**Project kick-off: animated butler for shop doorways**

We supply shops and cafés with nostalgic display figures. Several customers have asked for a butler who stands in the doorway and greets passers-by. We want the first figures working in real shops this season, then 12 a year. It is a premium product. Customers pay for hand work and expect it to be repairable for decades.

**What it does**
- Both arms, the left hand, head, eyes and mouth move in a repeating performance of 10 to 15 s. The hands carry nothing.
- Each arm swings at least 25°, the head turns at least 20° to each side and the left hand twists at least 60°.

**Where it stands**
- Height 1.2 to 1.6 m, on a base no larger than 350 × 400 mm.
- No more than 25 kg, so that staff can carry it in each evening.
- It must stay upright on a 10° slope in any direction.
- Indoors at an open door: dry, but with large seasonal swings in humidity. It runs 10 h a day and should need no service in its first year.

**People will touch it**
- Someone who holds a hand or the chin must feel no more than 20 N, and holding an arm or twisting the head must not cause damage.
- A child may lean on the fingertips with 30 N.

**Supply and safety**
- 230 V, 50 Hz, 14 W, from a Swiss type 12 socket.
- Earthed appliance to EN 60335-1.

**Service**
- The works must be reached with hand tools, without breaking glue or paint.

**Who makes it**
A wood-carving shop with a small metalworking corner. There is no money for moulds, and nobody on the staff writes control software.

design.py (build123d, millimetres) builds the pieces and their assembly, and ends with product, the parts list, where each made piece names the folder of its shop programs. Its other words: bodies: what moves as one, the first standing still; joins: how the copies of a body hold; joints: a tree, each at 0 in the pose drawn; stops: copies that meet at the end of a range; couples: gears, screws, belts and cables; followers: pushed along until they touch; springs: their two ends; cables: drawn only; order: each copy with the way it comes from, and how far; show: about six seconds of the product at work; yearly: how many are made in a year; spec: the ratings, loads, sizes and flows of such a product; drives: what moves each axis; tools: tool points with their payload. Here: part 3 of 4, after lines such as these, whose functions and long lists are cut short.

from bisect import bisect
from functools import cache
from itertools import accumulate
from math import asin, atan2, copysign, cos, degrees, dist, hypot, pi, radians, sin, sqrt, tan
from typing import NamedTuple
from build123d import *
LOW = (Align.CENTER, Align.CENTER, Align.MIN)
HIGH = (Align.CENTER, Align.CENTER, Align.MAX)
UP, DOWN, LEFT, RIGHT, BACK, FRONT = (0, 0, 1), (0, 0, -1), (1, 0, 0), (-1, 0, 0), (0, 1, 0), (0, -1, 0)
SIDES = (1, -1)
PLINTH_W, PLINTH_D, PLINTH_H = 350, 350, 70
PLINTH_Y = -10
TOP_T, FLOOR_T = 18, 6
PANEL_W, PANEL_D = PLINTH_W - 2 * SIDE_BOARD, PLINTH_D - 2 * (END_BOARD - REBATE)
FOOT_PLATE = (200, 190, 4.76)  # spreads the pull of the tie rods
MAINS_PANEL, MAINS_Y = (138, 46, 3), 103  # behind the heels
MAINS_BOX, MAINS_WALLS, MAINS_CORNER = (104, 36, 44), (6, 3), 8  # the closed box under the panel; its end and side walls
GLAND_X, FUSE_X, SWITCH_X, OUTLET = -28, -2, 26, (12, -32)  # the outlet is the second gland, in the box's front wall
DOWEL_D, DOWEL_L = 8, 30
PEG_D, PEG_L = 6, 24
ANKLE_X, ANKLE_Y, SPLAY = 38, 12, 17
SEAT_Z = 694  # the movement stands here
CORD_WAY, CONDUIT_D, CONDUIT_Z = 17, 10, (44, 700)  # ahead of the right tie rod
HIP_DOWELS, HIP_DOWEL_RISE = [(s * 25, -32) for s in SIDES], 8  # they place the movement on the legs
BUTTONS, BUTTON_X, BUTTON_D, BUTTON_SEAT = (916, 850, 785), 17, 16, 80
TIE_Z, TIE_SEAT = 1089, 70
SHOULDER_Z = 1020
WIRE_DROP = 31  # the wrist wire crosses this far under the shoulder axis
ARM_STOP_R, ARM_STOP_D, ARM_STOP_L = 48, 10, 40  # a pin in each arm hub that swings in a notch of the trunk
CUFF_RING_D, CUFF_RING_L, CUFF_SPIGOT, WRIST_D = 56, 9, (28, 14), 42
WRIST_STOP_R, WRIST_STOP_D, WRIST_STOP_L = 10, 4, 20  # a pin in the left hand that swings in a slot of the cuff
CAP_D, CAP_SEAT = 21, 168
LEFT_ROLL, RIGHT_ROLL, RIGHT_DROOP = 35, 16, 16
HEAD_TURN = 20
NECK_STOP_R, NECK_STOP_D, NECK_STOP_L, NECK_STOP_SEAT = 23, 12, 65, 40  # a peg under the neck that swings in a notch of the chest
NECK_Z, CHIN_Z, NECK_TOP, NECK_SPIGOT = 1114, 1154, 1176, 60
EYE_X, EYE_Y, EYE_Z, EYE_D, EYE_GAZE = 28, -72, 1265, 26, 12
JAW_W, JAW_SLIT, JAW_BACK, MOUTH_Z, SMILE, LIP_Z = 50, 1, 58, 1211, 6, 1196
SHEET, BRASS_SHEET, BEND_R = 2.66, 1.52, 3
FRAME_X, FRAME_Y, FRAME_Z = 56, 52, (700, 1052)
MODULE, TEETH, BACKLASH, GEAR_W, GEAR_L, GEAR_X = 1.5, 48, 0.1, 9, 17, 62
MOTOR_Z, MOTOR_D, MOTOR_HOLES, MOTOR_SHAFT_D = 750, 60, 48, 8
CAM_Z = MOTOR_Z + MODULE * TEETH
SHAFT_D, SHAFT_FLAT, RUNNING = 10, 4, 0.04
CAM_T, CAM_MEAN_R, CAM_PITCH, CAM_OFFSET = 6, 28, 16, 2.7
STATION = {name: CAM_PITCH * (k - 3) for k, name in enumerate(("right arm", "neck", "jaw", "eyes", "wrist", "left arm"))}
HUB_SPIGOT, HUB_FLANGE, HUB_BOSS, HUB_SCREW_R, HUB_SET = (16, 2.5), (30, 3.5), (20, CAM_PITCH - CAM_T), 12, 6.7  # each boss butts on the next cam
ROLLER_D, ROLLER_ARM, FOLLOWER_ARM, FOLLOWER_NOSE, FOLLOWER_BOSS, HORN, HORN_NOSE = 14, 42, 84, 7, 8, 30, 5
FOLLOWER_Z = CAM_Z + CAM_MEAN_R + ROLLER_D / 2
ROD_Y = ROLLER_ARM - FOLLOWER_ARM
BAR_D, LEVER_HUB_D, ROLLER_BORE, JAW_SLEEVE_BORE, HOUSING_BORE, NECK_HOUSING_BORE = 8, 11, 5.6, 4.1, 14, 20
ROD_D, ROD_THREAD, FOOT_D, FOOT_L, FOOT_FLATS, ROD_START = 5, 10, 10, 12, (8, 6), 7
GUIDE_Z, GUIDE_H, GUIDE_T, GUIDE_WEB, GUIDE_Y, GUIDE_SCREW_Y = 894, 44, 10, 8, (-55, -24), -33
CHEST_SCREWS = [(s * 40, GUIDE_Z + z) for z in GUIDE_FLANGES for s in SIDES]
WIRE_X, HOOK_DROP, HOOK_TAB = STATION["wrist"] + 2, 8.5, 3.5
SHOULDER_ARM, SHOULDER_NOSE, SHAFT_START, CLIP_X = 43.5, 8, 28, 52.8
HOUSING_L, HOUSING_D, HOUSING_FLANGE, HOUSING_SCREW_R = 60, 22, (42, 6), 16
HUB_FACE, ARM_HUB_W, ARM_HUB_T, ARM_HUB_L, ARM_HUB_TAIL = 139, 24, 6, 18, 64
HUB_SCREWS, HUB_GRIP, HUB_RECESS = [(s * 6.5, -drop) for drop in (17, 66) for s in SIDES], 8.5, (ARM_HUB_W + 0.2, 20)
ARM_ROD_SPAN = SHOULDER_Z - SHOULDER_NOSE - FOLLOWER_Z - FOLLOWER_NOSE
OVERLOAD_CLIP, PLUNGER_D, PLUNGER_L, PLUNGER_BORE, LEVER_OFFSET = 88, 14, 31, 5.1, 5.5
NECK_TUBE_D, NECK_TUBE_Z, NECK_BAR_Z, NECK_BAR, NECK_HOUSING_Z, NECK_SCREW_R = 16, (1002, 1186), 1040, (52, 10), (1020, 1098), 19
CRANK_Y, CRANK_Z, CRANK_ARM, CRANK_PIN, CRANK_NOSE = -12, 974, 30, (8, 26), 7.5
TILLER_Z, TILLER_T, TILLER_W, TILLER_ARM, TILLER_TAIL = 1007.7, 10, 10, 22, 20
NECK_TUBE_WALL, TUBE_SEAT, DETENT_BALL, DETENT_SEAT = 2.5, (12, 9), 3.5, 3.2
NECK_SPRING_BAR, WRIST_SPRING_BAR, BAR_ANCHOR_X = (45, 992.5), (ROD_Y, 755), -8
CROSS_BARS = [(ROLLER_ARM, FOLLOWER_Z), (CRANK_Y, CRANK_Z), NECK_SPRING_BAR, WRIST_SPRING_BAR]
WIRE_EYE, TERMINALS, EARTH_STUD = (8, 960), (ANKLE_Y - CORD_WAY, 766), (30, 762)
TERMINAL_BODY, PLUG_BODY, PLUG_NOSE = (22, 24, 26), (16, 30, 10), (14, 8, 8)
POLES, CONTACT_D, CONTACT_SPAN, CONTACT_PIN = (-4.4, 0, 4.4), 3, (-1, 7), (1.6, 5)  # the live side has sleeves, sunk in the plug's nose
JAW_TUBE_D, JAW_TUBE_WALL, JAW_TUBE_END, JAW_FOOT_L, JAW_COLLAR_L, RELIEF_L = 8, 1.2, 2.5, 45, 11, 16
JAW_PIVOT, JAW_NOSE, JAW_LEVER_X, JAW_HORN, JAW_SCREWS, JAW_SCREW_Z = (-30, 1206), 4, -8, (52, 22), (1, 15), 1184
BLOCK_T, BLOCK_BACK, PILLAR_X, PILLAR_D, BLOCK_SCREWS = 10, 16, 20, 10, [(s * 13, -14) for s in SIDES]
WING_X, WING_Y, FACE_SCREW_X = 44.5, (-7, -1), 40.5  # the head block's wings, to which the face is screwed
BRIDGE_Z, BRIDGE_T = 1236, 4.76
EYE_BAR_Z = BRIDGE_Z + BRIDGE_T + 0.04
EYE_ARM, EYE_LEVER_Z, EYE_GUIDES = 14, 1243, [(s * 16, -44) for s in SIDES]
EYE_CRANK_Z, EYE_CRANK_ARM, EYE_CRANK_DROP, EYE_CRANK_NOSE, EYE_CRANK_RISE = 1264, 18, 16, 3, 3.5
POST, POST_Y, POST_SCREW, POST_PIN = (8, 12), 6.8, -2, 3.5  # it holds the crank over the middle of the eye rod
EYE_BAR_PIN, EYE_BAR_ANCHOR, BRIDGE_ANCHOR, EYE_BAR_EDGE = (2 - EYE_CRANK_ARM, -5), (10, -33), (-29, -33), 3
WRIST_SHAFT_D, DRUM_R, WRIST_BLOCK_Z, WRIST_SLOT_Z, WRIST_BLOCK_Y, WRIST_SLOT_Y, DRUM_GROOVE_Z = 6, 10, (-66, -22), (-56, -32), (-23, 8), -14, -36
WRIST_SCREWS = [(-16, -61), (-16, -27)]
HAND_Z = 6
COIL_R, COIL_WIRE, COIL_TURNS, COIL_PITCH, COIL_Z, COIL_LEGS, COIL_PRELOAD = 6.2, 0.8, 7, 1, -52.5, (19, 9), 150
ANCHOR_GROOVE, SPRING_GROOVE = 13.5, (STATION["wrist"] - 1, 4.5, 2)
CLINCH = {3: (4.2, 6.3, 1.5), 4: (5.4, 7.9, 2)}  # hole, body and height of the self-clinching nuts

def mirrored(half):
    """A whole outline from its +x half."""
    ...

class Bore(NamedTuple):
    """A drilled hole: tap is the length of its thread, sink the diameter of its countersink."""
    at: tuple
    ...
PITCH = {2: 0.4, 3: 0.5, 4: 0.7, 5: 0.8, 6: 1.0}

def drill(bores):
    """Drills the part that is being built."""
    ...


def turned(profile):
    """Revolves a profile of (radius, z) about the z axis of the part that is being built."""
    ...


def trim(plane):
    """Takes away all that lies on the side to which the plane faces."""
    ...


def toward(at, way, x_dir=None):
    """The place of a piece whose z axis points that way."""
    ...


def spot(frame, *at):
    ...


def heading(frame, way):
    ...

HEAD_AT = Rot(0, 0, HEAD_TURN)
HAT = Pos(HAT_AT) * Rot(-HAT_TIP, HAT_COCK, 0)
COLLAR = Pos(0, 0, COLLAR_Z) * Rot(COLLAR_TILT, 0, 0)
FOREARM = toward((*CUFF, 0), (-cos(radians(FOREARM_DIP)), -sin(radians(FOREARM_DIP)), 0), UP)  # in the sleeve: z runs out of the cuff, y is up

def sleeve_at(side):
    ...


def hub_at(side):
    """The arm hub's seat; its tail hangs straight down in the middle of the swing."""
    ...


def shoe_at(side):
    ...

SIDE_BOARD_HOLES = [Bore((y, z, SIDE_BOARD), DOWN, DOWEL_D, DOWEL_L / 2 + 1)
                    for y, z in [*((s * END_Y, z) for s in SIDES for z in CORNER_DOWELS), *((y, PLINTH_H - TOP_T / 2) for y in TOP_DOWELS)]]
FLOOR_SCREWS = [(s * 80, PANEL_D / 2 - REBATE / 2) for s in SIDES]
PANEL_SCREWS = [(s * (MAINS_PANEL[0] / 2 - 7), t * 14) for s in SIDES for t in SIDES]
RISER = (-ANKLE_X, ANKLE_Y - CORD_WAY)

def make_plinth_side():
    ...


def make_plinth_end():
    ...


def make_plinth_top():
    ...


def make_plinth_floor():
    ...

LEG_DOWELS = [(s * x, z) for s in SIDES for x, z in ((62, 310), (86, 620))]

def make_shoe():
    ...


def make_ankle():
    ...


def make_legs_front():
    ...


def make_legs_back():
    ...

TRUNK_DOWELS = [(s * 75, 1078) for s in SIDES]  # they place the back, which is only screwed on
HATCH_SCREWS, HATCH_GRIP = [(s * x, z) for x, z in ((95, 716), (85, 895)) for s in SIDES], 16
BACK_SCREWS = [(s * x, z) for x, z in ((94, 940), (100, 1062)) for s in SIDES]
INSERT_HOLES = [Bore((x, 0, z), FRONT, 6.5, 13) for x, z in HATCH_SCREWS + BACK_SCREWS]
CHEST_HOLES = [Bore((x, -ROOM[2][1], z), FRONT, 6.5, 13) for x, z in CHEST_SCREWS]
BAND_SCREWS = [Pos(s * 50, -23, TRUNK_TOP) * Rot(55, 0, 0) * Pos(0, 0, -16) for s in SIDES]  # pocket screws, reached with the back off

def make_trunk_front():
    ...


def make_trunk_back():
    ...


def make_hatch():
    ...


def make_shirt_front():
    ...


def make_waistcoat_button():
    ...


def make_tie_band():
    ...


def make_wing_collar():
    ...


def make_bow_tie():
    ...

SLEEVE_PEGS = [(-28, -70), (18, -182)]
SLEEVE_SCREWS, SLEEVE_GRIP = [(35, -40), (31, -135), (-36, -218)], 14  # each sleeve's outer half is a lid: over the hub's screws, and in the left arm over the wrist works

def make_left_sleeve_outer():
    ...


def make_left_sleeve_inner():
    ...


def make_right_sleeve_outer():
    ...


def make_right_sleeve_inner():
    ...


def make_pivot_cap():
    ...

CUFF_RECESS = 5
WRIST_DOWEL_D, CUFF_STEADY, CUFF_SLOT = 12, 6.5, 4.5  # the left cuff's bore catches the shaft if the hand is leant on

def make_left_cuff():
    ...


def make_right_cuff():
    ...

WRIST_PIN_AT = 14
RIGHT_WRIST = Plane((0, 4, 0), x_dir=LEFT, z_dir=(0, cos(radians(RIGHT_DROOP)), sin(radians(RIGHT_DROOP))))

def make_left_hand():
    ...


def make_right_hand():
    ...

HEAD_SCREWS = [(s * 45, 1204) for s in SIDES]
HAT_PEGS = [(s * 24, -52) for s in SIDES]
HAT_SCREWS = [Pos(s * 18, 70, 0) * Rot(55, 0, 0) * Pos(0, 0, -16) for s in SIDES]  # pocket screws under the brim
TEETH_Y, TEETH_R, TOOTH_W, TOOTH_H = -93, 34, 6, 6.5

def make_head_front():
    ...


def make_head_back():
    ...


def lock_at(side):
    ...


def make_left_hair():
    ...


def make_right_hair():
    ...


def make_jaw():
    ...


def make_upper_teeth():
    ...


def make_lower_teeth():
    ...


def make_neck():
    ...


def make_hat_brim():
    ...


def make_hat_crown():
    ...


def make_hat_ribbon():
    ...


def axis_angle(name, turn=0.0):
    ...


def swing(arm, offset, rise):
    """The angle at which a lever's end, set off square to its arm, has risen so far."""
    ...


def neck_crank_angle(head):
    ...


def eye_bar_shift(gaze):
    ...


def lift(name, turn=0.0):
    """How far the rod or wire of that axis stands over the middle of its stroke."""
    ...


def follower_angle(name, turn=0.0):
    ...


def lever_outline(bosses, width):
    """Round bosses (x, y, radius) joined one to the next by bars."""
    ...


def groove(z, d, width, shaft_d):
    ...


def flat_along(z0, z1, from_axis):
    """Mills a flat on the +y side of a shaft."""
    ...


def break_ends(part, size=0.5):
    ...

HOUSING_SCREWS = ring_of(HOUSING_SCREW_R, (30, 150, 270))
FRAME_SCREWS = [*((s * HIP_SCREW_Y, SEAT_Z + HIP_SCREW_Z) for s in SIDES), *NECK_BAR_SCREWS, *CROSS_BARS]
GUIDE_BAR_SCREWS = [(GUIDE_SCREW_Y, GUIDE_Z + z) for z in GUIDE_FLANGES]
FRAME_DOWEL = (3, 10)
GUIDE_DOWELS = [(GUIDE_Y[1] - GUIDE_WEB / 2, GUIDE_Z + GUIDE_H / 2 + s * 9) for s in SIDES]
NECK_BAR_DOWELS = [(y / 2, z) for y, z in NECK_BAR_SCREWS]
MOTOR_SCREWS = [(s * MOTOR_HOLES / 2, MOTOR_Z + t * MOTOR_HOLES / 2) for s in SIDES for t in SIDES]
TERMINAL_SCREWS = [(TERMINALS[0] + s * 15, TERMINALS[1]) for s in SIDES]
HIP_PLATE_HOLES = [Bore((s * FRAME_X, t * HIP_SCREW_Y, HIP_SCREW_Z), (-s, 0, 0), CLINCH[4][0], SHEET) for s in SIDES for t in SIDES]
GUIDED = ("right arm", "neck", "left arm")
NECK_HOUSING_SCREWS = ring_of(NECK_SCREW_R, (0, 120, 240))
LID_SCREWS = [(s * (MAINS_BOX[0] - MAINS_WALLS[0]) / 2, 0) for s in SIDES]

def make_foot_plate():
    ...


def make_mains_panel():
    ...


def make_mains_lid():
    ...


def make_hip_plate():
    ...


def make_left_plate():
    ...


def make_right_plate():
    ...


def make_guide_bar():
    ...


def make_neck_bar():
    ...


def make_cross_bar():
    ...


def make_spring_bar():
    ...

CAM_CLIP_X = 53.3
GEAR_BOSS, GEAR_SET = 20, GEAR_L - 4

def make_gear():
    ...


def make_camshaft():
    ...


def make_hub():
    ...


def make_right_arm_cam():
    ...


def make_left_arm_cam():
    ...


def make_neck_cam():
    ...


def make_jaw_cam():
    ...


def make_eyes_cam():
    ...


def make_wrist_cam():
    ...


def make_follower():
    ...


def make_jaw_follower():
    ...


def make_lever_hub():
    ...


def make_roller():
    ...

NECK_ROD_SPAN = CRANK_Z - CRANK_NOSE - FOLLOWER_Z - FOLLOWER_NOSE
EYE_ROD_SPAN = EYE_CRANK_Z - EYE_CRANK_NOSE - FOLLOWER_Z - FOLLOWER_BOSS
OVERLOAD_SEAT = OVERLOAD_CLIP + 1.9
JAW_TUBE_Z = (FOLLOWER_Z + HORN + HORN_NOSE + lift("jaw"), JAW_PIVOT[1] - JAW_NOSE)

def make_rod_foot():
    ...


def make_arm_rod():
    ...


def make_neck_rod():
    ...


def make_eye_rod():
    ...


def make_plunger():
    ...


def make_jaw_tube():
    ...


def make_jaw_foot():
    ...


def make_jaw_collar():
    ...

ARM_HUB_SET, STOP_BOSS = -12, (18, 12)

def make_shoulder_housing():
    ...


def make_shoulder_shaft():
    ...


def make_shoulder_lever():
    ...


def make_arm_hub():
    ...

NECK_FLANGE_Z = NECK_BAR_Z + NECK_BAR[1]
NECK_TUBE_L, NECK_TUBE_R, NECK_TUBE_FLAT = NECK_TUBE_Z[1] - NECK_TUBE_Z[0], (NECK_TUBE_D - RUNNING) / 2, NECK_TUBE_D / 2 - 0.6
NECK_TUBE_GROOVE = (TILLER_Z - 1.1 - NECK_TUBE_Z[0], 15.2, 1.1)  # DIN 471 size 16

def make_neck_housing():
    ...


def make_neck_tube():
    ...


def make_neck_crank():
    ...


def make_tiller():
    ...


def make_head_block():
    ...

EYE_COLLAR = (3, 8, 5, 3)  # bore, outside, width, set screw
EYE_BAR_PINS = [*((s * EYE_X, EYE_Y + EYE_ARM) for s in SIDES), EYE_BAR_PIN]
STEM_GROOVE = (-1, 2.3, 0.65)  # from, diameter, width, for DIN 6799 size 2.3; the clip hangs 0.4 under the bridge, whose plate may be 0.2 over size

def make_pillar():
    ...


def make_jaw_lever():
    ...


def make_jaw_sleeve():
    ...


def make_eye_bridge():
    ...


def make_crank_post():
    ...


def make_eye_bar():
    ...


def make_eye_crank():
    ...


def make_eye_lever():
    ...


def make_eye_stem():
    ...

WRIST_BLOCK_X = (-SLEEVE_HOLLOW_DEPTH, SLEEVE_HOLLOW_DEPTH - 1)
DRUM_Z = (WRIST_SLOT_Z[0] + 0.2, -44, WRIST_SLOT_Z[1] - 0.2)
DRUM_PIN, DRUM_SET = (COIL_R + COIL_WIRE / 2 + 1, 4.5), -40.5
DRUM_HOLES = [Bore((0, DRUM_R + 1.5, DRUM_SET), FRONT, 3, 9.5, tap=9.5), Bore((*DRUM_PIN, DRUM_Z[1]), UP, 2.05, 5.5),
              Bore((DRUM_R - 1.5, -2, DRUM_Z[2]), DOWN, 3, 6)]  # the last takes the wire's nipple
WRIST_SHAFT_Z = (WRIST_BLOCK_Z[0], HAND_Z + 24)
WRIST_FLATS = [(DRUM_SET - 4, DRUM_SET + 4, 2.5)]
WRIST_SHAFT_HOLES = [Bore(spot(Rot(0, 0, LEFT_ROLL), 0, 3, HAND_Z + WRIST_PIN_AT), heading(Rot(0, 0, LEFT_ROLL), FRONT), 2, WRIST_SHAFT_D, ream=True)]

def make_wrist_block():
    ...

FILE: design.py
def make_wrist_shaft():
    with BuildPart() as shaft:
        with Locations((0, 0, WRIST_SHAFT_Z[0])):
            Cylinder((WRIST_SHAFT_D - 1.5 * RUNNING) / 2, WRIST_SHAFT_Z[1] - WRIST_SHAFT_Z[0], align=LOW)
        break_ends(shaft)
        flat_along(*WRIST_FLATS[0])
        drill(WRIST_SHAFT_HOLES)
    return shaft.part


def make_wrist_drum():
    with BuildPart() as drum:
        with Locations((0, 0, DRUM_Z[2])):
            Cylinder(DRUM_R + 1.5, DRUM_Z[2] - DRUM_Z[1], align=HIGH)
            Cylinder(5, DRUM_Z[2] - DRUM_Z[0], align=HIGH)
        break_ends(drum)
        groove(DRUM_GROOVE_Z - 1, 2 * DRUM_R - 1, 2, 2 * DRUM_R)
        Cylinder(WRIST_SHAFT_D / 2, 200, mode=Mode.SUBTRACT)
        drill(DRUM_HOLES)
    return drum.part


def make_wrist_spring():
    with BuildPart() as spring:
        with BuildLine() as wire:
            turns = [Helix(COIL_PITCH, COIL_PITCH, COIL_R, center=(0, 0, COIL_Z + k * COIL_PITCH)) for k in range(COIL_TURNS)]
            foot = Line(turns[0] @ 0 - (0, COIL_LEGS[0], 0), turns[0] @ 0)
            Line(turns[-1] @ 1, turns[-1] @ 1 + (0, COIL_LEGS[1], 0))
        with BuildSketch(Plane(foot @ 0, z_dir=foot % 0)):
            Circle(COIL_WIRE / 2)
        sweep(path=wire.wire(), is_frenet=True)
    return spring.part


# ================================================================ coil springs, drawn as tubes from end to end
SPRING_X = JAW_LEVER_X + BRASS_SHEET / 2
EYE_SPRING_Z = BRIDGE_Z + ANCHOR_GROOVE
BAR_ANCHOR = (BAR_ANCHOR_X, NECK_SPRING_BAR[0], NECK_SPRING_BAR[1] - BAR_D / 2 + ANCHOR_GROOVE)
TILLER_ANCHOR = spot(HEAD_AT, TILLER_TAIL, 0, BAR_ANCHOR[2])
WRIST_TIP = (STATION["wrist"], ROD_Y, FOLLOWER_Z + lift("wrist"))
SPRING_ENDS = {"neck": tuple(spot(toward(a, Vector(b) - Vector(a)), 0, 0, 1.5) for a, b in ((BAR_ANCHOR, TILLER_ANCHOR), (TILLER_ANCHOR, BAR_ANCHOR))),
               "follower": ((STATION["wrist"], ROD_Y, WRIST_SPRING_BAR[1] + BAR_D / 2), (*WRIST_TIP[:2], WRIST_TIP[2] - HOOK_DROP - HOOK_TAB + 0.4)),
               "jaw": tuple(spot(HEAD_AT, SPRING_X, JAW_PIVOT[0] + JAW_HORN[0], z) for z in (NECK_TOP + BLOCK_T / 2 + 1.5, JAW_PIVOT[1] + JAW_HORN[1] - 3.6)),
               "eye": tuple(spot(HEAD_AT, x, BRIDGE_ANCHOR[1], EYE_SPRING_Z) for x in (BRIDGE_ANCHOR[0] + 1.5, EYE_BAR_ANCHOR[0] + eye_bar_shift(EYE_GAZE) - 1)),
               "overload": ((0, 0, OVERLOAD_SEAT), (0, 0, ARM_ROD_SPAN - 4)),
               "relief": ((0, 0, JAW_FOOT_L), (0, 0, JAW_FOOT_L + RELIEF_L))}
# wire, outside diameter, active coils, free length; the hooks, which lie in the grooves and eyes of their anchors, are not drawn
SPRINGS = {"neck": (0.8, 7, 28, 32), "follower": (1, 8, 42, 55), "jaw": (0.5, 5, 46, 31), "eye": (0.35, 4.5, 40, 21), "overload": (1.2, 12, 18, 94), "relief": (0.8, 10, 5, 27)}


def coil(name):
    wire, outside = SPRINGS[name][:2]
    with BuildPart() as spring:
        Cylinder(outside / 2, dist(*SPRING_ENDS[name]), align=LOW)
        Hole(outside / 2 - wire)
    return spring.part


def coil_at(name):
    start, end = SPRING_ENDS[name]
    return toward(start, Vector(end) - Vector(start))


def make_neck_spring():
    return coil("neck")


def make_follower_spring():
    return coil("follower")


def make_jaw_spring():
    return coil("jaw")


def make_eye_spring():
    return coil("eye")


def make_overload_spring():
    return coil("overload")


def make_relief_spring():
    return coil("relief")


# ================================================================ bought parts
@cache
def round_part(*steps, bore=0.0):
    """Cylinders (diameter, from, to) on one axis."""
    with BuildPart() as part:
        for d, z0, z1 in steps:
            with Locations((0, 0, z0)):
                Cylinder(d / 2, z1 - z0, align=LOW)
        if bore:
            Hole(bore / 2)
    return part.part


def pin(d, length):
    return round_part((d, 0, length))


def anchor_pin(d, length, neck):
    return round_part((d, 0, neck - d / 5), (d / 2, 0, length), (d, neck + d / 5, length))


def set_screw(d, length):
    return round_part((d, -length, 0))


def headed_screw(d, length, head_d, head_h):
    return round_part((d, -length, 0), (head_d, 0, head_h))


def button_screw(d, length):
    return headed_screw(d, length, 1.9 * d, 0.55 * d)


def flanged_bush(bore, outside, length, flange_d, flange_t):
    return round_part((outside, flange_t - length, 0), (flange_d, 0, flange_t), bore=bore)


@cache
def sunk_screw(d, length, head_d):
    with BuildPart() as screw:
        turned([(0, 0), (head_d / 2, 0), (d / 2, (d - head_d) / 2), (d / 2, -length), (0, -length)])
    return screw.part


@cache
def wood_screw(d, length):
    with BuildPart() as screw:
        turned([(0, 0), (d, 0), (d / 2, -d / 2), (d / 2, 1.2 * d - length), (0.1, -length), (0, -length)])
    return screw.part


@cache
def nut(d, flats, height):
    with BuildPart() as part:
        with BuildSketch():
            RegularPolygon(flats / 2, 6, major_radius=False)
            Circle(d / 2, mode=Mode.SUBTRACT)
        extrude(amount=height)
    return part.part


@cache
def nylon_nut(d, flats, height, collar):
    with BuildPart() as part:
        add(nut(d, flats, height))
        add(round_part((flats - 1, height, height + collar), bore=d))
    return part.part


def clinch_nut(d):
    hole, body, height = CLINCH[d]
    return round_part((hole, -0.9, 0), (body, 0, height), bore=d)


@cache
def e_clip(groove_d, outside, thickness):
    with BuildPart() as clip:
        with BuildSketch():
            Circle(outside / 2)
            Circle(groove_d / 2, mode=Mode.SUBTRACT)
            Rectangle(outside, 0.8 * groove_d, align=(Align.MIN, Align.CENTER), mode=Mode.SUBTRACT)
        extrude(amount=thickness)
    return clip.part


def make_tiller_clip():
    r = NECK_TUBE_GROOVE[1] / 2
    with BuildPart() as clip:
        with BuildSketch():
            Circle(r + 2.2)
            with Locations(*((s * 2.5, -r - 1.5) for s in SIDES)):  # the lugs for the pliers
                Circle(2)
                Circle(0.85, mode=Mode.SUBTRACT)
            Circle(r, mode=Mode.SUBTRACT)
            Rectangle(1.4, 2 * r, align=(Align.CENTER, Align.MAX), mode=Mode.SUBTRACT)
        extrude(amount=-1)
    return clip.part


def make_motor():
    with BuildPart() as motor:
        with BuildSketch():
            RectangleRounded(MOTOR_D + 0.5, MOTOR_D + 0.5, 6)
            with GridLocations(MOTOR_HOLES, MOTOR_HOLES, 2, 2):
                Circle(2.1, mode=Mode.SUBTRACT)
        extrude(amount=-3)
        Cylinder(MOTOR_D / 2, 60, align=HIGH)
        Cylinder(8, 2.5, align=LOW)
        Cylinder(MOTOR_SHAFT_D / 2 + 0.02, 30, mode=Mode.SUBTRACT)
    return motor.part


def make_motor_shaft():
    with BuildPart() as shaft:
        with Locations((0, 0, -14.9)):
            Cylinder(MOTOR_SHAFT_D / 2 - 0.01, 37.9, align=LOW)
        flat_along(8, 24, MOTOR_SHAFT_D / 2 - 0.5)
    return shaft.part


def set_collar(bore, outside, width, screw):
    with BuildPart() as collar:
        Cylinder(outside / 2, width, align=LOW)
        Hole(bore / 2)
        drill([Bore((0, outside / 2, width / 2), FRONT, screw, outside / 2 - bore / 4)])
    return collar.part


IRIS_AT = 11.3


def make_eyeball():
    with BuildPart() as eye:  # it looks along z; its stem comes from -y
        Sphere(EYE_D / 2)
        trim(Plane.XY.offset(IRIS_AT))
        drill([Bore((0, -EYE_D / 2, 0), BACK, 3.05, 10)])
    return eye.part


def make_iris():
    with BuildPart() as iris:
        Sphere(EYE_D / 2)
        trim(Plane((0, 0, IRIS_AT), z_dir=DOWN))
        drill([Bore((0, 0, EYE_D / 2), DOWN, 5, 1.2, flat=True)])  # the pupil
    return iris.part


def make_switch():
    with BuildPart() as switch:
        Cylinder(12.5, 7, align=LOW)  # its sealing boot
        fillet(switch.edges().sort_by(Axis.Z)[-1], 4)
        Cylinder(10, 14, align=HIGH)
        with BuildSketch(Plane.XZ):  # its spring latches
            Polygon(*mirrored([(9.5, -9), (10.4, -MAINS_PANEL[2] - 0.05)]), align=None)
        extrude(amount=2, both=True)
        with GridLocations(9, 7, 2, 2):
            Box(0.8, 4.8, 21, align=HIGH)
    return switch.part


SOCKET = Pos(0, -TERMINAL_BODY[1] / 2, FRAME_X - ANKLE_X)

CONTACTS = [Pos(x, 0, 0) * Rot(-90, 0, 0) for x in POLES]


def plug_nose(play):
    """The plug's nose, keyed by one cut corner, with its latch."""
    width, length, height = PLUG_NOSE
    with BuildPart(mode=Mode.PRIVATE) as nose:
        Box(width + play, length + play, height + play, align=(Align.CENTER, Align.MIN, Align.CENTER))
        chamfer(nose.edges().filter_by(Axis.Y).group_by(Axis.Z)[0].sort_by(Axis.X)[0], 2)
        with BuildSketch(Plane.YZ):
            Polygon((3 - play, 0), (length, 0), (length, height / 2 - 0.5), (3 - play, height / 2 + 0.4 + play), align=None)
        extrude(amount=2 + play, both=True)
    return nose.part


def make_terminal_block():
    with BuildPart() as block:
        Box(38, 14, 3, align=LOW)
        Box(*TERMINAL_BODY, align=LOW)
        with GridLocations(30, 0, 2, 1):
            Hole(1.7)
        add(SOCKET * plug_nose(0.06), mode=Mode.SUBTRACT)
        with Locations(*(SOCKET * at * Pos(0, 0, PLUG_NOSE[1]) for at in CONTACTS)):
            Cylinder(CONTACT_PIN[0] / 2, 2 * CONTACT_PIN[1])
    return block.part


def make_movement_plug():
    with BuildPart() as plug:
        Box(*PLUG_BODY, align=(Align.CENTER, Align.MAX, Align.CENTER))
        fillet(plug.edges().filter_by(Axis.Y), 2)
        add(plug_nose(0))
        drill([Bore((0, -PLUG_BODY[1], 0), BACK, 6.6, 12)])  # its cord grip
        drill([Bore((x, PLUG_NOSE[1], 0), FRONT, CONTACT_D, PLUG_NOSE[1] - CONTACT_SPAN[0], flat=True) for x in POLES])
    return plug.part


def make_neck_detent():
    with BuildPart() as plunger:  # the origin is the middle of its ball
        Sphere(DETENT_BALL / 2)
        with Locations((0, 0, -0.8)):
            Cylinder(3, 14, align=LOW)
    return plunger.part


def make_adjuster():
    with BuildPart() as adjuster:
        turned([(0.9, -8), (3, -8), (3, 0), (4.5, 0), (4.5, 14), (2, 14), (2, 5), (0.9, 5)])
    return adjuster.part


def make_ring_terminal():
    with BuildPart() as terminal:
        extrude(lever_outline([(0, 0, 4), (0, -12, 2.2)], 4), amount=0.8)
        Hole(2.15)
    return terminal.part


def make_plug():
    with BuildPart() as plug:  # SN 441011 type 12
        with BuildSketch(Plane.XZ):
            Polygon(*mirrored([(9, 0), (17.5, 8.5), (9, 17)]), align=None)
        extrude(amount=-36)
        with Locations(*(toward((x, 36, z), BACK) for x, z in ((-9.5, 8.5), (9.5, 8.5), (0, 3.5)))):
            Cylinder(2, 19, align=LOW)
    return plug.part


# ================================================================ places
def across(x, y, z, angle=0.0):
    """The place of a piece whose z axis runs across the body, toward its left."""
    return Pos(x, y, z) * Plane.YZ.location * Rot(0, 0, angle)


def outward(side, z, angle=0.0):
    return across(0, 0, z, angle) * Rot(0, 90 - 90 * side, 0)


def outside_plates(places):
    return [toward((s * (FRAME_X + SHEET), y, z), (s, 0, 0)) for s in SIDES for y, z in places]


FLIP = Rot(0, 180, 0)
PLINTH = Pos(0, PLINTH_Y, 0)
MAINS = Pos(0, MAINS_Y, PLINTH_H)
MAINS_OUTLET = MAINS * toward((OUTLET[0], -MAINS_BOX[1] / 2, OUTLET[1]), FRONT, LEFT)
MAINS_LID = MAINS * Pos(0, 0, -MAINS_BOX[2]) * FLIP
UNDER_TOP = PLINTH_H - TOP_T - FOOT_PLATE[2]
TIE_ROD_L, TIE_ROD_TOP = 688, SEAT_Z + 19
# Five disc springs in series, 9.5 high when free, give each rod 2.3 kN and keep 1.9 kN when the wood has shrunk by 0.5; they are drawn as one ring
DISC_STACK = 7
PLUG = Pos(478, 200, 0) * Rot(0, 0, -30)
MOTOR = across(FRAME_X, 0, MOTOR_Z)
GEARS = [across(GEAR_X, 0, MOTOR_Z, 180 / TEETH), across(GEAR_X, 0, CAM_Z)]
CAM = {name: across(x + CAM_OFFSET, 0, CAM_Z) for name, x in STATION.items()}
FOLLOWER = {name: across(x - SHEET / 2, ROLLER_ARM, FOLLOWER_Z, -follower_angle(name)) for name, x in STATION.items()}
ROLLER = {name: at * Pos(-ROLLER_ARM, 0, SHEET) for name, at in FOLLOWER.items()}
WIRE_CLAMP = FOLLOWER["wrist"] * Pos(-FOLLOWER_ARM, 0, SHEET)
ARMS = {1: "left arm", -1: "right arm"}
ARM_SHAFT = {s: outward(s, SHOULDER_Z, -axis_angle(name)) for s, name in ARMS.items()}
ARM_LEVER = [across(STATION[name] + LEVER_OFFSET - SHEET / 2, 0, SHOULDER_Z, -axis_angle(name)) for name in ARMS.values()]
HUBS = [*(at * Pos(0, 0, CAM_T) for at in CAM.values()), *(at * Pos(0, 0, SHEET) for at in ARM_LEVER)]
ROD = {name: Pos(STATION[name], ROD_Y, FOLLOWER_Z + FOLLOWER_NOSE + lift(name)) for name in GUIDED}
ROD["eyes"] = Pos(0, 0, FOLLOWER_Z + FOLLOWER_BOSS + lift("eyes"))
ARM_RODS = [ROD[name] for name in ARMS.values()]
FEET = [*ARM_RODS, ROD["neck"], ROD["eyes"], ROD["neck"] * Pos(0, 0, NECK_ROD_SPAN) * FLIP, ROD["eyes"] * Pos(0, 0, EYE_ROD_SPAN) * FLIP]
JAW_DISCS = [HEAD_AT * Pos(0, 0, JAW_TUBE_Z[0]), HEAD_AT * Pos(0, 0, JAW_TUBE_Z[1]) * FLIP]
NECK_CRANK = across(STATION["neck"] - SHEET / 2, CRANK_Y, CRANK_Z, -neck_crank_angle(HEAD_TURN))
CRANK_COLLARS = [across(STATION["neck"] - 4 + s * (CAM_PITCH / 2 + 4.05), CRANK_Y, CRANK_Z, -90) for s in SIDES]
TILLER = HEAD_AT * Pos(0, 0, TILLER_Z)
BLOCK = HEAD_AT * Pos(0, 0, NECK_TOP)
BRIDGE = HEAD_AT * Pos(0, 0, BRIDGE_Z)
JAW_AXLE = HEAD_AT * across(0, *JAW_PIVOT)
EYES = [HEAD_AT * Pos(s * EYE_X, EYE_Y, 0) * Rot(0, 0, EYE_GAZE) for s in SIDES]
EYE_COLLARS = [at * Pos(0, 0, EYE_LEVER_Z + BRASS_SHEET) * Rot(0, 0, -90 * s) for s, at in zip(SIDES, EYES)]
EYE_BAR = HEAD_AT * Pos(eye_bar_shift(EYE_GAZE), 0, EYE_BAR_Z)
EYE_PIVOT = HEAD_AT * toward((-EYE_CRANK_ARM, POST_Y - POST[1] / 2, EYE_CRANK_Z), FRONT, LEFT)
EYE_CRANK_ANGLE = swing(EYE_CRANK_ARM, 0, lift("eyes"))
EYE_CRANK = EYE_PIVOT * Pos(0, 0, 0.04) * Rot(0, 0, EYE_CRANK_ANGLE)
CUFFS = {s: sleeve_at(s) * FOREARM for s in SIDES}
WRIST = CUFFS[1]
LEFT_HAND = WRIST * Pos(0, 0, HAND_Z) * Rot(0, 0, LEFT_ROLL) * Rot(-90, 0, 180)
RIGHT_HAND = CUFFS[-1] * Pos(0, 0, CUFF_RING_L - CUFF_RECESS) * Rot(0, 0, 180 - RIGHT_ROLL) * RIGHT_WRIST.location.inverse()
HAT_ON = HEAD_AT * HAT
PLINTH_DOWELS = [PLINTH * toward((s * (PANEL_W - DOWEL_L) / 2, *bore.at[:2]), (s, 0, 0)) for s in SIDES for bore in SIDE_BOARD_HOLES]
BODY_DOWELS = [*(toward((x, -DOWEL_L / 2, z), BACK) for x, z in LEG_DOWELS + TRUNK_DOWELS), *(Pos(*at, SEAT_Z + HIP_DOWEL_RISE - DOWEL_L) for at in HIP_DOWELS)]
PEGS = [*(sleeve_at(s) * Pos(*at, -PEG_L / 2) for s in SIDES for at in SLEEVE_PEGS), *(HAT_ON * Pos(*at, 2 - PEG_L / 2) for at in HAT_PEGS)]

if __name__ == "__main__":
    plinth_side, plinth_end, shoe, ankle, button = make_plinth_side(), make_plinth_end(), make_shoe(), make_ankle(), make_waistcoat_button()
    cross_bar, gear, hub, follower, lever_hub, roller = make_cross_bar(), make_gear(), make_hub(), make_follower(), make_lever_hub(), make_roller()
    rod_foot, arm_rod, plunger, overload_spring, pillar, spring_bar = make_rod_foot(), make_arm_rod(), make_plunger(), make_overload_spring(), make_pillar(), make_spring_bar()
    shoulder_housing, shoulder_shaft, shoulder_lever, arm_hub = make_shoulder_housing(), make_shoulder_shaft(), make_shoulder_lever(), make_arm_hub()
    eye_stem, eye_lever, eyeball, iris, small_collar, eye_collar = make_eye_stem(), make_eye_lever(), make_eyeball(), make_iris(), set_collar(BAR_D, 16, 8, 4), set_collar(*EYE_COLLAR)
    assembly = Compound(children=[
        *[PLINTH * toward((s * PLINTH_W / 2, 0, 0), (-s, 0, 0), (0, -s, 0)) * plinth_side for s in SIDES],  # Plinth side
        *[PLINTH * toward((0, s * PLINTH_D / 2, 0), (0, -s, 0), (s, 0, 0)) * plinth_end for s in SIDES],  # Plinth end
        PLINTH * Pos(0, 0, PLINTH_H - TOP_T) * make_plinth_top(),  # Plinth top-1
        PLINTH * Pos(0, 0, FLOOR_T) * FLIP * make_plinth_floor(),  # Plinth floor-1
        Pos(0, 0, UNDER_TOP) * make_foot_plate(),  # Foot plate-1
        MAINS * make_mains_panel(),  # Mains panel-1
        MAINS_LID * make_mains_lid(),  # Mains lid-1
        *[shoe_at(s) * shoe for s in SIDES],  # Shoe
        *[Pos(s * ANKLE_X, ANKLE_Y, PLINTH_H) * ankle for s in SIDES],  # Ankle
        Location() * make_legs_front(),  # Legs front-1
        Location() * make_legs_back(),  # Legs back-1
        Location() * make_trunk_front(),  # Trunk front-1
        Location() * make_trunk_back(),  # Trunk back-1
        Location() * make_hatch(),  # Hatch-1
        Location() * make_shirt_front(),  # Shirt front-1
        *[toward((BUTTON_X, -BUTTON_SEAT, z), FRONT) * button for z in BUTTONS],  # Waistcoat button
        Location() * make_tie_band(),  # Tie band-1
        COLLAR * make_wing_collar(),  # Wing collar-1
        toward((0, -TIE_SEAT, TIE_Z), FRONT, LEFT) * make_bow_tie(),  # Bow tie-1
        sleeve_at(1) * make_left_sleeve_outer(),  # Left sleeve outer-1
        sleeve_at(1) * make_left_sleeve_inner(),  # Left sleeve inner-1
        sleeve_at(-1) * make_right_sleeve_outer(),  # Right sleeve outer-1
        sleeve_at(-1) * make_right_sleeve_inner(),  # Right sleeve inner-1
        CUFFS[1] * make_left_cuff(),  # Left cuff-1
        CUFFS[-1] * make_right_cuff(),  # Right cuff-1
        toward((-CAP_SEAT, 0, SHOULDER_Z), RIGHT) * make_pivot_cap(),  # Pivot cap-1
        LEFT_HAND * make_left_hand(),  # Left hand-1
        RIGHT_HAND * make_right_hand(),  # Right hand-1
        HEAD_AT * Pos(0, 0, NECK_Z) * make_neck(),  # Neck-1
        HEAD_AT * make_head_front(),  # Head front-1
        HEAD_AT * make_head_back(),  # Head back-1
        HEAD_AT * make_jaw(),  # Jaw-1
        HEAD_AT * Pos(0, TEETH_Y, MOUTH_Z) * make_upper_teeth(),  # Upper teeth-1
        HEAD_AT * Pos(0, TEETH_Y + 1, LIP_Z) * make_lower_teeth(),  # Lower teeth-1
        HEAD_AT * lock_at(1) * make_left_hair(),  # Left hair-1
        HEAD_AT * lock_at(-1) * make_right_hair(),  # Right hair-1
        HAT_ON * make_hat_brim(),  # Hat brim-1
        HAT_ON * make_hat_crown(),  # Hat crown-1
        HAT_ON * Rot(0, 0, -125) * make_hat_ribbon(),  # Hat ribbon-1
        Pos(0, 0, SEAT_Z) * make_hip_plate(),  # Hip plate-1
        across(FRAME_X, 0, 0) * make_left_plate(),  # Left plate-1
        across(-FRAME_X - SHEET, 0, 0) * make_right_plate(),  # Right plate-1
        Pos(0, 0, GUIDE_Z) * make_guide_bar(),  # Guide bar-1
        Pos(0, 0, NECK_BAR_Z) * make_neck_bar(),  # Neck bar-1
        *[across(0, y, z) * cross_bar for y, z in CROSS_BARS[:2]],  # Cross bar
        *[across(0, y, z) * spring_bar for y, z in CROSS_BARS[2:]],  # Spring bar
        *[at * gear for at in GEARS],  # Gear
        across(0, 0, CAM_Z) * make_camshaft(),  # Camshaft-1
        *[at * hub for at in HUBS],  # Hub
        CAM["right arm"] * make_right_arm_cam(),  # Right arm cam-1
        CAM["neck"] * make_neck_cam(),  # Neck cam-1
        CAM["jaw"] * make_jaw_cam(),  # Jaw cam-1
        CAM["eyes"] * make_eyes_cam(),  # Eyes cam-1
        CAM["wrist"] * make_wrist_cam(),  # Wrist cam-1
        CAM["left arm"] * make_left_arm_cam(),  # Left arm cam-1
        *[at * follower for name, at in FOLLOWER.items() if name != "jaw"],  # Follower
        FOLLOWER["jaw"] * make_jaw_follower(),  # Jaw follower-1
        *[at * Pos(0, 0, SHEET) * lever_hub for at in [*FOLLOWER.values(), across(3 * CAM_PITCH - SHEET / 2, ROLLER_ARM, FOLLOWER_Z), NECK_CRANK]],  # Lever hub
        *[at * Pos(0, 0, 0.15) * roller for at in ROLLER.values()],  # Roller
        *[at * rod_foot for at in FEET],  # Rod foot
        *[at * Pos(0, 0, ROD_START) * arm_rod for at in ARM_RODS],  # Arm rod
        *[at * Pos(0, 0, ARM_ROD_SPAN - PLUNGER_L) * plunger for at in ARM_RODS],  # Plunger
        *[at * coil_at("overload") * overload_spring for at in ARM_RODS],  # Overload spring
        ROD["neck"] * Pos(0, 0, ROD_START) * make_neck_rod(),  # Neck rod-1
        ROD["eyes"] * Pos(0, 0, ROD_START) * make_eye_rod(),  # Eye rod-1
        JAW_DISCS[0] * make_jaw_tube(),  # Jaw tube-1
        JAW_DISCS[0] * coil_at("relief") * make_relief_spring(),  # Relief spring-1
        JAW_DISCS[0] * make_jaw_foot(),  # Jaw foot-1
        JAW_DISCS[1] * make_jaw_collar(),  # Jaw collar-1
        *[outward(s, SHOULDER_Z) * Pos(0, 0, FRAME_X + SHEET) * shoulder_housing for s in SIDES],  # Shoulder housing
        *[at * shoulder_shaft for at in ARM_SHAFT.values()],  # Shoulder shaft
        *[at * shoulder_lever for at in ARM_LEVER],  # Shoulder lever
        *[hub_at(s) * arm_hub for s in SIDES],  # Arm hub
        Pos(0, 0, NECK_FLANGE_Z) * make_neck_housing(),  # Neck housing-1
        HEAD_AT * Pos(0, 0, NECK_TUBE_Z[0]) * make_neck_tube(),  # Neck tube-1
        NECK_CRANK * make_neck_crank(),  # Neck crank-1
        TILLER * make_tiller(),  # Tiller-1
        BLOCK * make_head_block(),  # Head block-1
        *[BLOCK * Pos(s * PILLAR_X, JAW_PIVOT[0], BLOCK_T) * pillar for s in SIDES],  # Pillar
        JAW_AXLE * Pos(0, 0, JAW_LEVER_X) * make_jaw_lever(),  # Jaw lever-1
        JAW_AXLE * make_jaw_sleeve(),  # Jaw sleeve-1
        BRIDGE * make_eye_bridge(),  # Eye bridge-1
        BRIDGE * Pos(-EYE_CRANK_ARM, POST_Y, BRIDGE_T) * make_crank_post(),  # Crank post-1
        EYE_BAR * make_eye_bar(),  # Eye bar-1
        EYE_CRANK * make_eye_crank(),  # Eye crank-1
        *[at * Pos(0, 0, BRIDGE_Z) * eye_stem for at in EYES],  # Eye stem
        *[at * Pos(0, 0, EYE_LEVER_Z) * eye_lever for at in EYES],  # Eye lever
        WRIST * make_wrist_block(),  # Wrist block-1
        WRIST * make_wrist_shaft(),  # Wrist shaft-1
        WRIST * make_wrist_drum(),  # Wrist drum-1
        WRIST * make_wrist_spring(),  # Wrist spring-1
        coil_at("neck") * make_neck_spring(),  # Neck spring-1
        coil_at("follower") * make_follower_spring(),  # Follower spring-1
        coil_at("jaw") * make_jaw_spring(),  # Jaw spring-1
        coil_at("eye") * make_eye_spring(),  # Eye spring-1
        MOTOR * make_motor(),  # Motor-1
        MOTOR * Rot(0, 0, 180 / TEETH) * make_motor_shaft(),  # Motor shaft-1
        *[at * toward((0, 0, EYE_Z), FRONT, LEFT) * eyeball for at in EYES],  # Eyeball
        *[at * toward((0, 0, EYE_Z), FRONT, LEFT) * iris for at in EYES],  # Iris
        PLUG * make_plug(),  # Mains plug-1
        *[at * round_part((12, -8, 22), (17, 0, 3.5), (16.7, 5.5, 17), bore=6.6) for at in (MAINS * Pos(GLAND_X, 0, MAINS_PANEL[2]), MAINS_OUTLET)],  # Cable gland
        MAINS * Pos(FUSE_X, 0, MAINS_PANEL[2]) * round_part((12, -12, 0), (10, -28, 0), (15, 0, 8)),  # Fuse holder-1
        *[at * Pos(0, 0, -5) * nut(12, 17, 5) for at in (MAINS * Pos(GLAND_X, 0, 0), MAINS * Pos(FUSE_X, 0, 0), MAINS_OUTLET * Pos(0, 0, -MAINS_WALLS[1]))],  # Panel nut
        MAINS * Pos(SWITCH_X, 0, MAINS_PANEL[2]) * make_switch(),  # Mains switch-1
        across(-FRAME_X, *TERMINALS) * make_terminal_block(),  # Terminal block-1
        across(-FRAME_X, *TERMINALS) * SOCKET * make_movement_plug(),  # Movement plug-1
        *[across(-FRAME_X, *TERMINALS) * SOCKET * at * round_part((CONTACT_D, *CONTACT_SPAN), bore=CONTACT_PIN[0]) for at in CONTACTS],  # Plug contact
        across(-FRAME_X, *EARTH_STUD) * make_ring_terminal(),  # Earth terminal-1
        across(FRAME_X, *WIRE_EYE) * round_part((11, 0, SHEET), (12.6, -1.5, 0), (15, SHEET, SHEET + 1.5), bore=7),  # Grommet-1
        Pos(WIRE_X, ROD_Y, GUIDE_Z + GUIDE_T) * make_adjuster(),  # Wire adjuster-1
        *[at * flanged_bush(3.9, 6, 12, 9, 2) for at in (Pos(WIRE_X, ROD_Y, GUIDE_Z + GUIDE_H), hub_at(1) * Pos(0, -WIRE_DROP, -ARM_HUB_T) * FLIP)],  # Sheath nipple
        WIRE_CLAMP * headed_screw(4, 8, 8, 3),  # Wire clamp-1
        WIRE_CLAMP * Pos(0, 0, -SHEET) * FLIP * nut(4, 7, 3.2),  # Clamp nut-1
        Pos(*RISER, CONDUIT_Z[0]) * round_part((CONDUIT_D, 0, CONDUIT_Z[1] - CONDUIT_Z[0]), bore=CONDUIT_D - 2),  # Conduit-1
        across(-CAM_CLIP_X, 0, CAM_Z) * round_part((20, 0, 8), bore=10.2),  # Cam spacer-1
        *[toward((s * FRAME_X, 0, CAM_Z), (-s, 0, 0)) * flanged_bush(10.02, 13, 6, 16, 1.5) for s in SIDES],  # Camshaft bush
        *[outward(s, SHOULDER_Z) * at * flanged_bush(10.02, 14, 15, 18, 2) for s in SIDES for at in (Pos(0, 0, FRAME_X) * FLIP, Pos(0, 0, FRAME_X + SHEET + HOUSING_L))],  # Shoulder bush
        *[at * flanged_bush(16.02, 20, 16, 24, 2) for at in (Pos(0, 0, NECK_HOUSING_Z[0]) * FLIP, Pos(0, 0, NECK_HOUSING_Z[1]))],  # Neck bush
        *[at * flanged_bush(8.1, 12, 10, 15, 1.5) for at in (Pos(0, 0, NECK_TUBE_Z[0]) * FLIP, Pos(0, 0, NECK_TUBE_Z[1]))],  # Tube bush
        *[Pos(STATION[name], ROD_Y, GUIDE_Z) * at * flanged_bush(5.1, 7, 8, 11, 1) for at in (FLIP, Pos(0, 0, GUIDE_H)) for name in GUIDED],  # Rod bush
        Pos(0, 0, NECK_HOUSING_Z[1] + 2) * set_collar(NECK_TUBE_D, 28, 12, 6),  # Thrust collar-1
        Pos(0, 0, NECK_Z) * round_part((24, -2, 0), bore=17),  # Neck shim-1
        *[at * small_collar for at in CRANK_COLLARS],  # Crank collar
        *[at * eye_collar for at in EYE_COLLARS],  # Eye collar
        *[Pos(s * ANKLE_X, ANKLE_Y, TIE_ROD_TOP) * set_screw(10, TIE_ROD_L) for s in SIDES],  # Tie rod
        *[Pos(s * ANKLE_X, ANKLE_Y, SEAT_Z + SHEET) * round_part((20, 0, 2), bore=10.5) for s in SIDES],  # Washer M10
        *[Pos(s * ANKLE_X, ANKLE_Y, UNDER_TOP) * round_part((23, -DISC_STACK, 0), bore=10.2) for s in SIDES],  # Disc spring stack
        *[Pos(s * ANKLE_X, ANKLE_Y) * at * nylon_nut(10, 16, 8.4, 3) for at in (Pos(0, 0, SEAT_Z + SHEET + 2), Pos(0, 0, UNDER_TOP - DISC_STACK) * FLIP) for s in SIDES],  # Nut M10
        *[Pos(s * ANKLE_X, ANKLE_Y, SEAT_Z) * FLIP * nut(10, 16, 5) for s in SIDES],  # Thin nut M10
        *[at * Pos(0, 0, FOOT_L) * nut(5, 8, 2.7) for at in FEET],  # Lock nut
        *[at * Pos(0, 0, OVERLOAD_SEAT - 1.2) * round_part((15, 0, 1.2), bore=5.3) for at in ARM_RODS],  # Spring washer seat
        *[at * Pos(0, 0, OVERLOAD_CLIP) * e_clip(4, 9, 0.7) for at in ARM_RODS],  # Rod clip
        *[at * Pos(0, 0, ARM_ROD_SPAN) * e_clip(3.2, 7, 0.6) for at in ARM_RODS],  # Plunger clip
        *[Pos(0, 0, JAW_TUBE_Z[0] + z) * Rot(0, 0, -90) * e_clip(7, 14, 0.9) for z in (-0.9, JAW_FOOT_L + RELIEF_L)],  # Tube clip
        TILLER * make_tiller_clip(),  # Tiller clip-1
        *[at * e_clip(8, 16, 1) for at in [*(outward(s, CAM_Z) * Pos(0, 0, CAM_CLIP_X) for s in SIDES), *(outward(s, SHOULDER_Z) * Pos(0, 0, CLIP_X) * Rot(0, 0, -90) for s in SIDES)]],  # Shaft clip
        *[at * Pos(0, 0, BRIDGE_Z + STEM_GROOVE[0] + 0.02) * e_clip(STEM_GROOVE[1], 6, 0.6) for at in EYES],  # Stem clip
        *[at * pin(DOWEL_D - 0.1, DOWEL_L) for at in PLINTH_DOWELS + BODY_DOWELS],  # Dowel
        *[at * pin(PEG_D - 0.1, PEG_L) for at in PEGS],  # Small dowel
        CUFFS[-1] * Pos(0, 0, -CUFF_SPIGOT[1]) * pin(WRIST_DOWEL_D - 0.1, 40),  # Wrist dowel-1
        *[toward(bore.at, BACK) * round_part((8, -10, 0), bore=4) for bore in INSERT_HOLES + CHEST_HOLES],  # Wood insert
        *[toward((x, HATCH_GRIP, z), BACK) * headed_screw(4, 25, 7, 4) for x, z in HATCH_SCREWS + BACK_SCREWS],  # Hatch screw
        *[at * button_screw(4, 10) for at in [*outside_plates(FRAME_SCREWS), *(Pos(*at, NECK_FLANGE_Z + 4) for at in NECK_HOUSING_SCREWS)]],  # Frame screw
        *[at * button_screw(3, 8) for at in outside_plates(GUIDE_BAR_SCREWS)],  # Guide screw
        *[at * FLIP * pin(*FRAME_DOWEL) for at in outside_plates(GUIDE_DOWELS + NECK_BAR_DOWELS)],  # Frame dowel
        *[toward((s * FRAME_X, y, SHOULDER_Z + z), (-s, 0, 0)) * button_screw(4, 8) for s in SIDES for y, z in HOUSING_SCREWS],  # Housing screw
        *[toward((FRAME_X - 3, *at), RIGHT) * headed_screw(4, 8, 7, 4) for at in MOTOR_SCREWS],  # Motor screw
        *[Pos(0, 0, SEAT_Z) * toward(bore.at, bore.along) * Pos(0, 0, SHEET) * clinch_nut(4) for bore in HIP_PLATE_HOLES],  # Clinch nut M4
        *[at * clinch_nut(4) for at in [*outside_plates(MOTOR_SCREWS)[:4], outside_plates([EARTH_STUD])[1]]],  # Clinch nut M4
        *[at * clinch_nut(3) for at in outside_plates(TERMINAL_SCREWS)[2:]],  # Clinch nut M3
        *[across(3 - FRAME_X, *at) * button_screw(3, 8) for at in TERMINAL_SCREWS],  # Block screw
        across(0.8 - FRAME_X, *EARTH_STUD) * round_part((8, 0, 0.5), bore=4.3),  # Toothed washer-1
        across(1.3 - FRAME_X, *EARTH_STUD) * button_screw(4, 8),  # Earth screw-1
        *[lever * Pos(s * HUB_SCREW_R, 0, 0) * FLIP * button_screw(3, 6) for lever in ARM_LEVER for s in SIDES],  # Screw M3x6
        BRIDGE * Pos(-EYE_CRANK_ARM, POST_Y + POST_SCREW, 0) * FLIP * button_screw(3, 10),  # Post screw-1
        *[at * Pos(s * HUB_SCREW_R, 0, 0) * FLIP * sunk_screw(3, 10, 6.72) for at in CAM.values() for s in SIDES],  # Cam screw
        *[BLOCK * Pos(s * PILLAR_X, JAW_PIVOT[0], 0) * FLIP * sunk_screw(4, 16, 8.96) for s in SIDES],  # Pillar screw
        *[BRIDGE * Pos(s * PILLAR_X, JAW_PIVOT[0], BRIDGE_T) * sunk_screw(4, 12, 8.96) for s in SIDES],  # Bridge screw
        *[at * toward((0, SHAFT_FLAT + 6, HUB_SET), BACK) * set_screw(4, 6) for at in HUBS],  # Set screw M4
        *[at * toward((0, MOTOR_SHAFT_D / 2 + 5.5, GEAR_SET), BACK) * set_screw(4, 6) for at in GEARS],  # Set screw M4
        *[at * toward((0, (BAR_D - RUNNING) / 2 + 6, 4), BACK) * set_screw(4, 6) for at in CRANK_COLLARS],  # Set screw M4
        *[at * toward((0, SHAFT_FLAT + 6, HUB_FACE + ARM_HUB_SET), BACK) * set_screw(5, 6) for at in ARM_SHAFT.values()],  # Set screw M5
        BLOCK * toward((0, NECK_TUBE_FLAT + 6, BLOCK_T / 2), BACK) * set_screw(5, 6),  # Set screw M5
        TILLER * toward((0, NECK_TUBE_R - DETENT_SEAT / 2 + DETENT_BALL / sqrt(2), TILLER_T / 2), BACK) * make_neck_detent(),  # Neck detent-1
        toward((0, NECK_TUBE_R + 6, NECK_HOUSING_Z[1] + 8), BACK) * set_screw(6, 6),  # Set screw M6-1
        JAW_DISCS[1] * toward((0, JAW_TUBE_D / 2 + 4, 7), BACK) * set_screw(3, 4),  # Set screw M3
        WRIST * toward((0, WRIST_FLATS[0][2] + 4, DRUM_SET), BACK) * set_screw(3, 4),  # Set screw M3
        *[at * toward((0, (EYE_COLLAR[0] - RUNNING) / 2 + 4, EYE_COLLAR[2] / 2), BACK) * set_screw(3, 4) for at in EYE_COLLARS],  # Set screw M3
        *[at * round_part((4, -6, 0), (5.5, 0, 6), (8.5, 6, 8.4)) for at in ROLLER.values()],  # Roller screw
        *[at * Pos(0, 0, -SHEET) * FLIP * nut(4, 7, 3.2) for at in ROLLER.values()],  # Roller nut
        *[at * round_part((3, -4.5, 0), (4, 0, 2), (7, 2, 3.8)) for at in [*(BRIDGE * Pos(*at, BRIDGE_T) for at in EYE_GUIDES), EYE_PIVOT]],  # Shoulder screw
        *[at * pin(2, 10) for at in [*(EYE_BAR * Pos(*at) for at in EYE_BAR_PINS), EYE_CRANK * Pos(0, -EYE_CRANK_DROP), WRIST * Pos(*DRUM_PIN, DRUM_Z[1] - 5)]],  # Pin 2x10
        BRIDGE * Pos(-EYE_CRANK_ARM, POST_Y + POST_PIN, BRIDGE_T - 4) * pin(2, 10),  # Pin 2x10
        *[hub_at(s) * Pos(0, -ARM_STOP_R, -ARM_STOP_L) * pin(ARM_STOP_D, ARM_STOP_L) for s in SIDES],  # Arm stop
        HEAD_AT * Pos(0, -NECK_STOP_R, NECK_Z + NECK_STOP_SEAT - NECK_STOP_L) * pin(NECK_STOP_D - 0.1, NECK_STOP_L),  # Neck stop-1
        LEFT_HAND * toward((-WRIST_STOP_R, -HAND_Z, 0), BACK) * pin(WRIST_STOP_D, WRIST_STOP_L),  # Wrist stop-1
        LEFT_HAND * Pos(0, WRIST_PIN_AT, -13.3) * pin(2, 18),  # Hand pin-1
        NECK_CRANK * Pos(*CRANK_PIN) * pin(4, 16),  # Crank pin-1
        TILLER * Pos(-TILLER_ARM, 0, TILLER_T - 28) * pin(4, 28),  # Tiller pin-1
        JAW_AXLE * Pos(0, 0, -30) * pin(4, 60),  # Jaw axle-1

        EYE_BAR * Pos(*EYE_BAR_ANCHOR) * anchor_pin(2, 10, EYE_SPRING_Z - EYE_BAR_Z),  # Small anchor-1
        *[at * anchor_pin(3, 16, ANCHOR_GROOVE) for at in (Pos(TILLER_ANCHOR) * Pos(0, 0, ANCHOR_GROOVE) * FLIP, BLOCK * toward((SPRING_X, BLOCK_BACK - 7.5, BLOCK_T / 2), BACK), BRIDGE * Pos(*BRIDGE_ANCHOR))],  # Spring anchor
        Pos(BAR_ANCHOR) * Pos(0, 0, -ANCHOR_GROOVE) * anchor_pin(3, 16, ANCHOR_GROOVE),  # Spring anchor
        *[PLINTH * Pos(x, s * y, 0) * FLIP * wood_screw(3, 20) for x, y in FLOOR_SCREWS for s in SIDES],  # Wood screw 3x20
        *[BLOCK * toward((s * FACE_SCREW_X, WING_Y[1], BLOCK_T / 2), BACK) * wood_screw(3, 20) for s in SIDES],  # Wood screw 3x20
        *[hub_at(s) * Pos(*at, HUB_GRIP) * sunk_screw(4, 16, 8.96) for s in SIDES for at in HUB_SCREWS],  # Hub screw
        *[at * FLIP * wood_screw(3.5, 30) for at in BAND_SCREWS],  # Band screw
        *[MAINS_LID * Pos(*at, MAINS_PANEL[2]) * headed_screw(2.9, 13, 5.6, 2.2) for at in LID_SCREWS],  # Lid screw
        *[MAINS * Pos(*at, MAINS_PANEL[2]) * wood_screw(3, 16) for at in PANEL_SCREWS],  # Panel screw
        *[WRIST * toward((WRIST_BLOCK_X[1], y, z), LEFT) * wood_screw(3, 40) for y, z in WRIST_SCREWS],  # Wrist screw
        *[sleeve_at(s) * Pos(*at, s * SLEEVE_GRIP) * Rot(0, 90 - 90 * s, 0) * wood_screw(3.5, 30) for s in SIDES for at in SLEEVE_SCREWS],  # Sleeve screw
        *[at * wood_screw(3.5, 30) for at in [*(HEAD_AT * toward((x, 14, z), BACK) for x, z in HEAD_SCREWS), *(HAT_ON * at * FLIP for at in HAT_SCREWS)]],  # Head screw
        *[BLOCK * Pos(*at, BLOCK_T) * wood_screw(4, 30) for at in BLOCK_SCREWS],  # Neck screw
        *[toward((x, GUIDE_Y[1], z), BACK) * headed_screw(4, 40, 7, 4) for x, z in CHEST_SCREWS],  # Chest screw
        *[HEAD_AT * toward((x, BRASS_SHEET - JAW_BACK, JAW_SCREW_Z), BACK) * headed_screw(2.9, 16, 5.6, 2.2) for x in JAW_SCREWS],  # Jaw screw
    ])


# ================================================================ the product
def copies(name, *numbers):
    return [f"{name}-{n}" for n in numbers or (1,)]


def series(name, first, last):
    return copies(name, *range(first, last + 1))


def each(*names):
    return [f"{name}-1" for name in names]


def made(material, finish, *names, **more):
    return {name: {"folder": name.lower().replace(" ", "_"), "material": material, "finish": finish, **more} for name in names}


def thread(male, d, pitch, start, end):
    return {"male": male, "d": d, "pitch": pitch, "from": start, "to": end}


def rod_threads(length, ends):
    return [thread(True, ROD_D, PITCH[ROD_D], (0, 0, z0), (0, 0, z1)) for z0, z1 in [(0, ROD_THREAD), (length - ROD_THREAD, length)][:ends]]


def bush(name, grams, material="phosphor bronze", finish="bronze"):
    return {"bought": name, "material": material, "finish": finish, "grams": grams}


def joined(how, one, *others):
    return [[one, other, how] for other in others]


def put(what, way=None, travel=60, **how):
    return {"put": [what] if isinstance(what, str) else what, **({"from": way, "travel": travel} if way else {}), **how}


def group(name, *steps):
    return {"group": name, "steps": list(steps)}


def shoulder_steps(k, side):
    return [put(f"@shoulder lever {k}", UP), put(f"Shoulder shaft-{k}", (side, 0, 0), 120), put(f"Shaft clip-{2 + k}", UP), put(f"Set screw M4-{6 + k}", heading(ARM_SHAFT[side], BACK))]


def joint(name, on, at, axis, limits=None, moves=None, kind="hinge"):
    return {"name": name, "type": kind, "on": on, "moves": moves or name, "at": at, "axis": axis, **({"range": [round(v, 2) for v in limits]} if limits else {})}


def travel(value, name, spare=0.0):
    values = [value(name, turn) - value(name) for turn in range(0, 360, 5)]
    return min(values) - spare, max(values) + spare


def follows(name, own, other, toward=-1):
    return {"joint": name, "between": [own, other], "toward": toward}


def route(*points):
    """A cable's points (body, place); it passes each midway between the ways from the last and to the next."""
    ways = [(Vector(points[min(k + 1, len(points) - 1)][1]) - Vector(at)).normalized() if k < len(points) - 1 else Vector() for k, (_, at) in enumerate(points)]
    return [[body, at, [round(c, 3) for c in (way + before).normalized()]] for (body, at), way, before in zip(points, ways, [Vector(), *ways])]


def core(colour, *points):
    return {"d": 2.2, "finish": f"{colour} plastic", "through": route(*(("frame", at) for at in points))}


def in_the_cord(dx, dy):
    return [(x + dx, y + dy, z) for x, y, z in (spot(PLUG, 0, 6, 8.5), *CORD[1:])]


def in_the_flex(dx, dy):
    """A core from the outlet to its contact in the movement plug."""
    return [*((x + dx, y + dy, z + dy) for x, y, z in FLEX), (RISER[0], RISER[1] + 4 * dy, TERMINALS[1] - TERMINAL_BODY[1] / 2 + CONTACT_SPAN[0] + 2)]


BLACK, CREAM, RED, BROWN = "#19191b paint", "#e9e1bb paint", "#9c2429 paint", "#43332b paint"
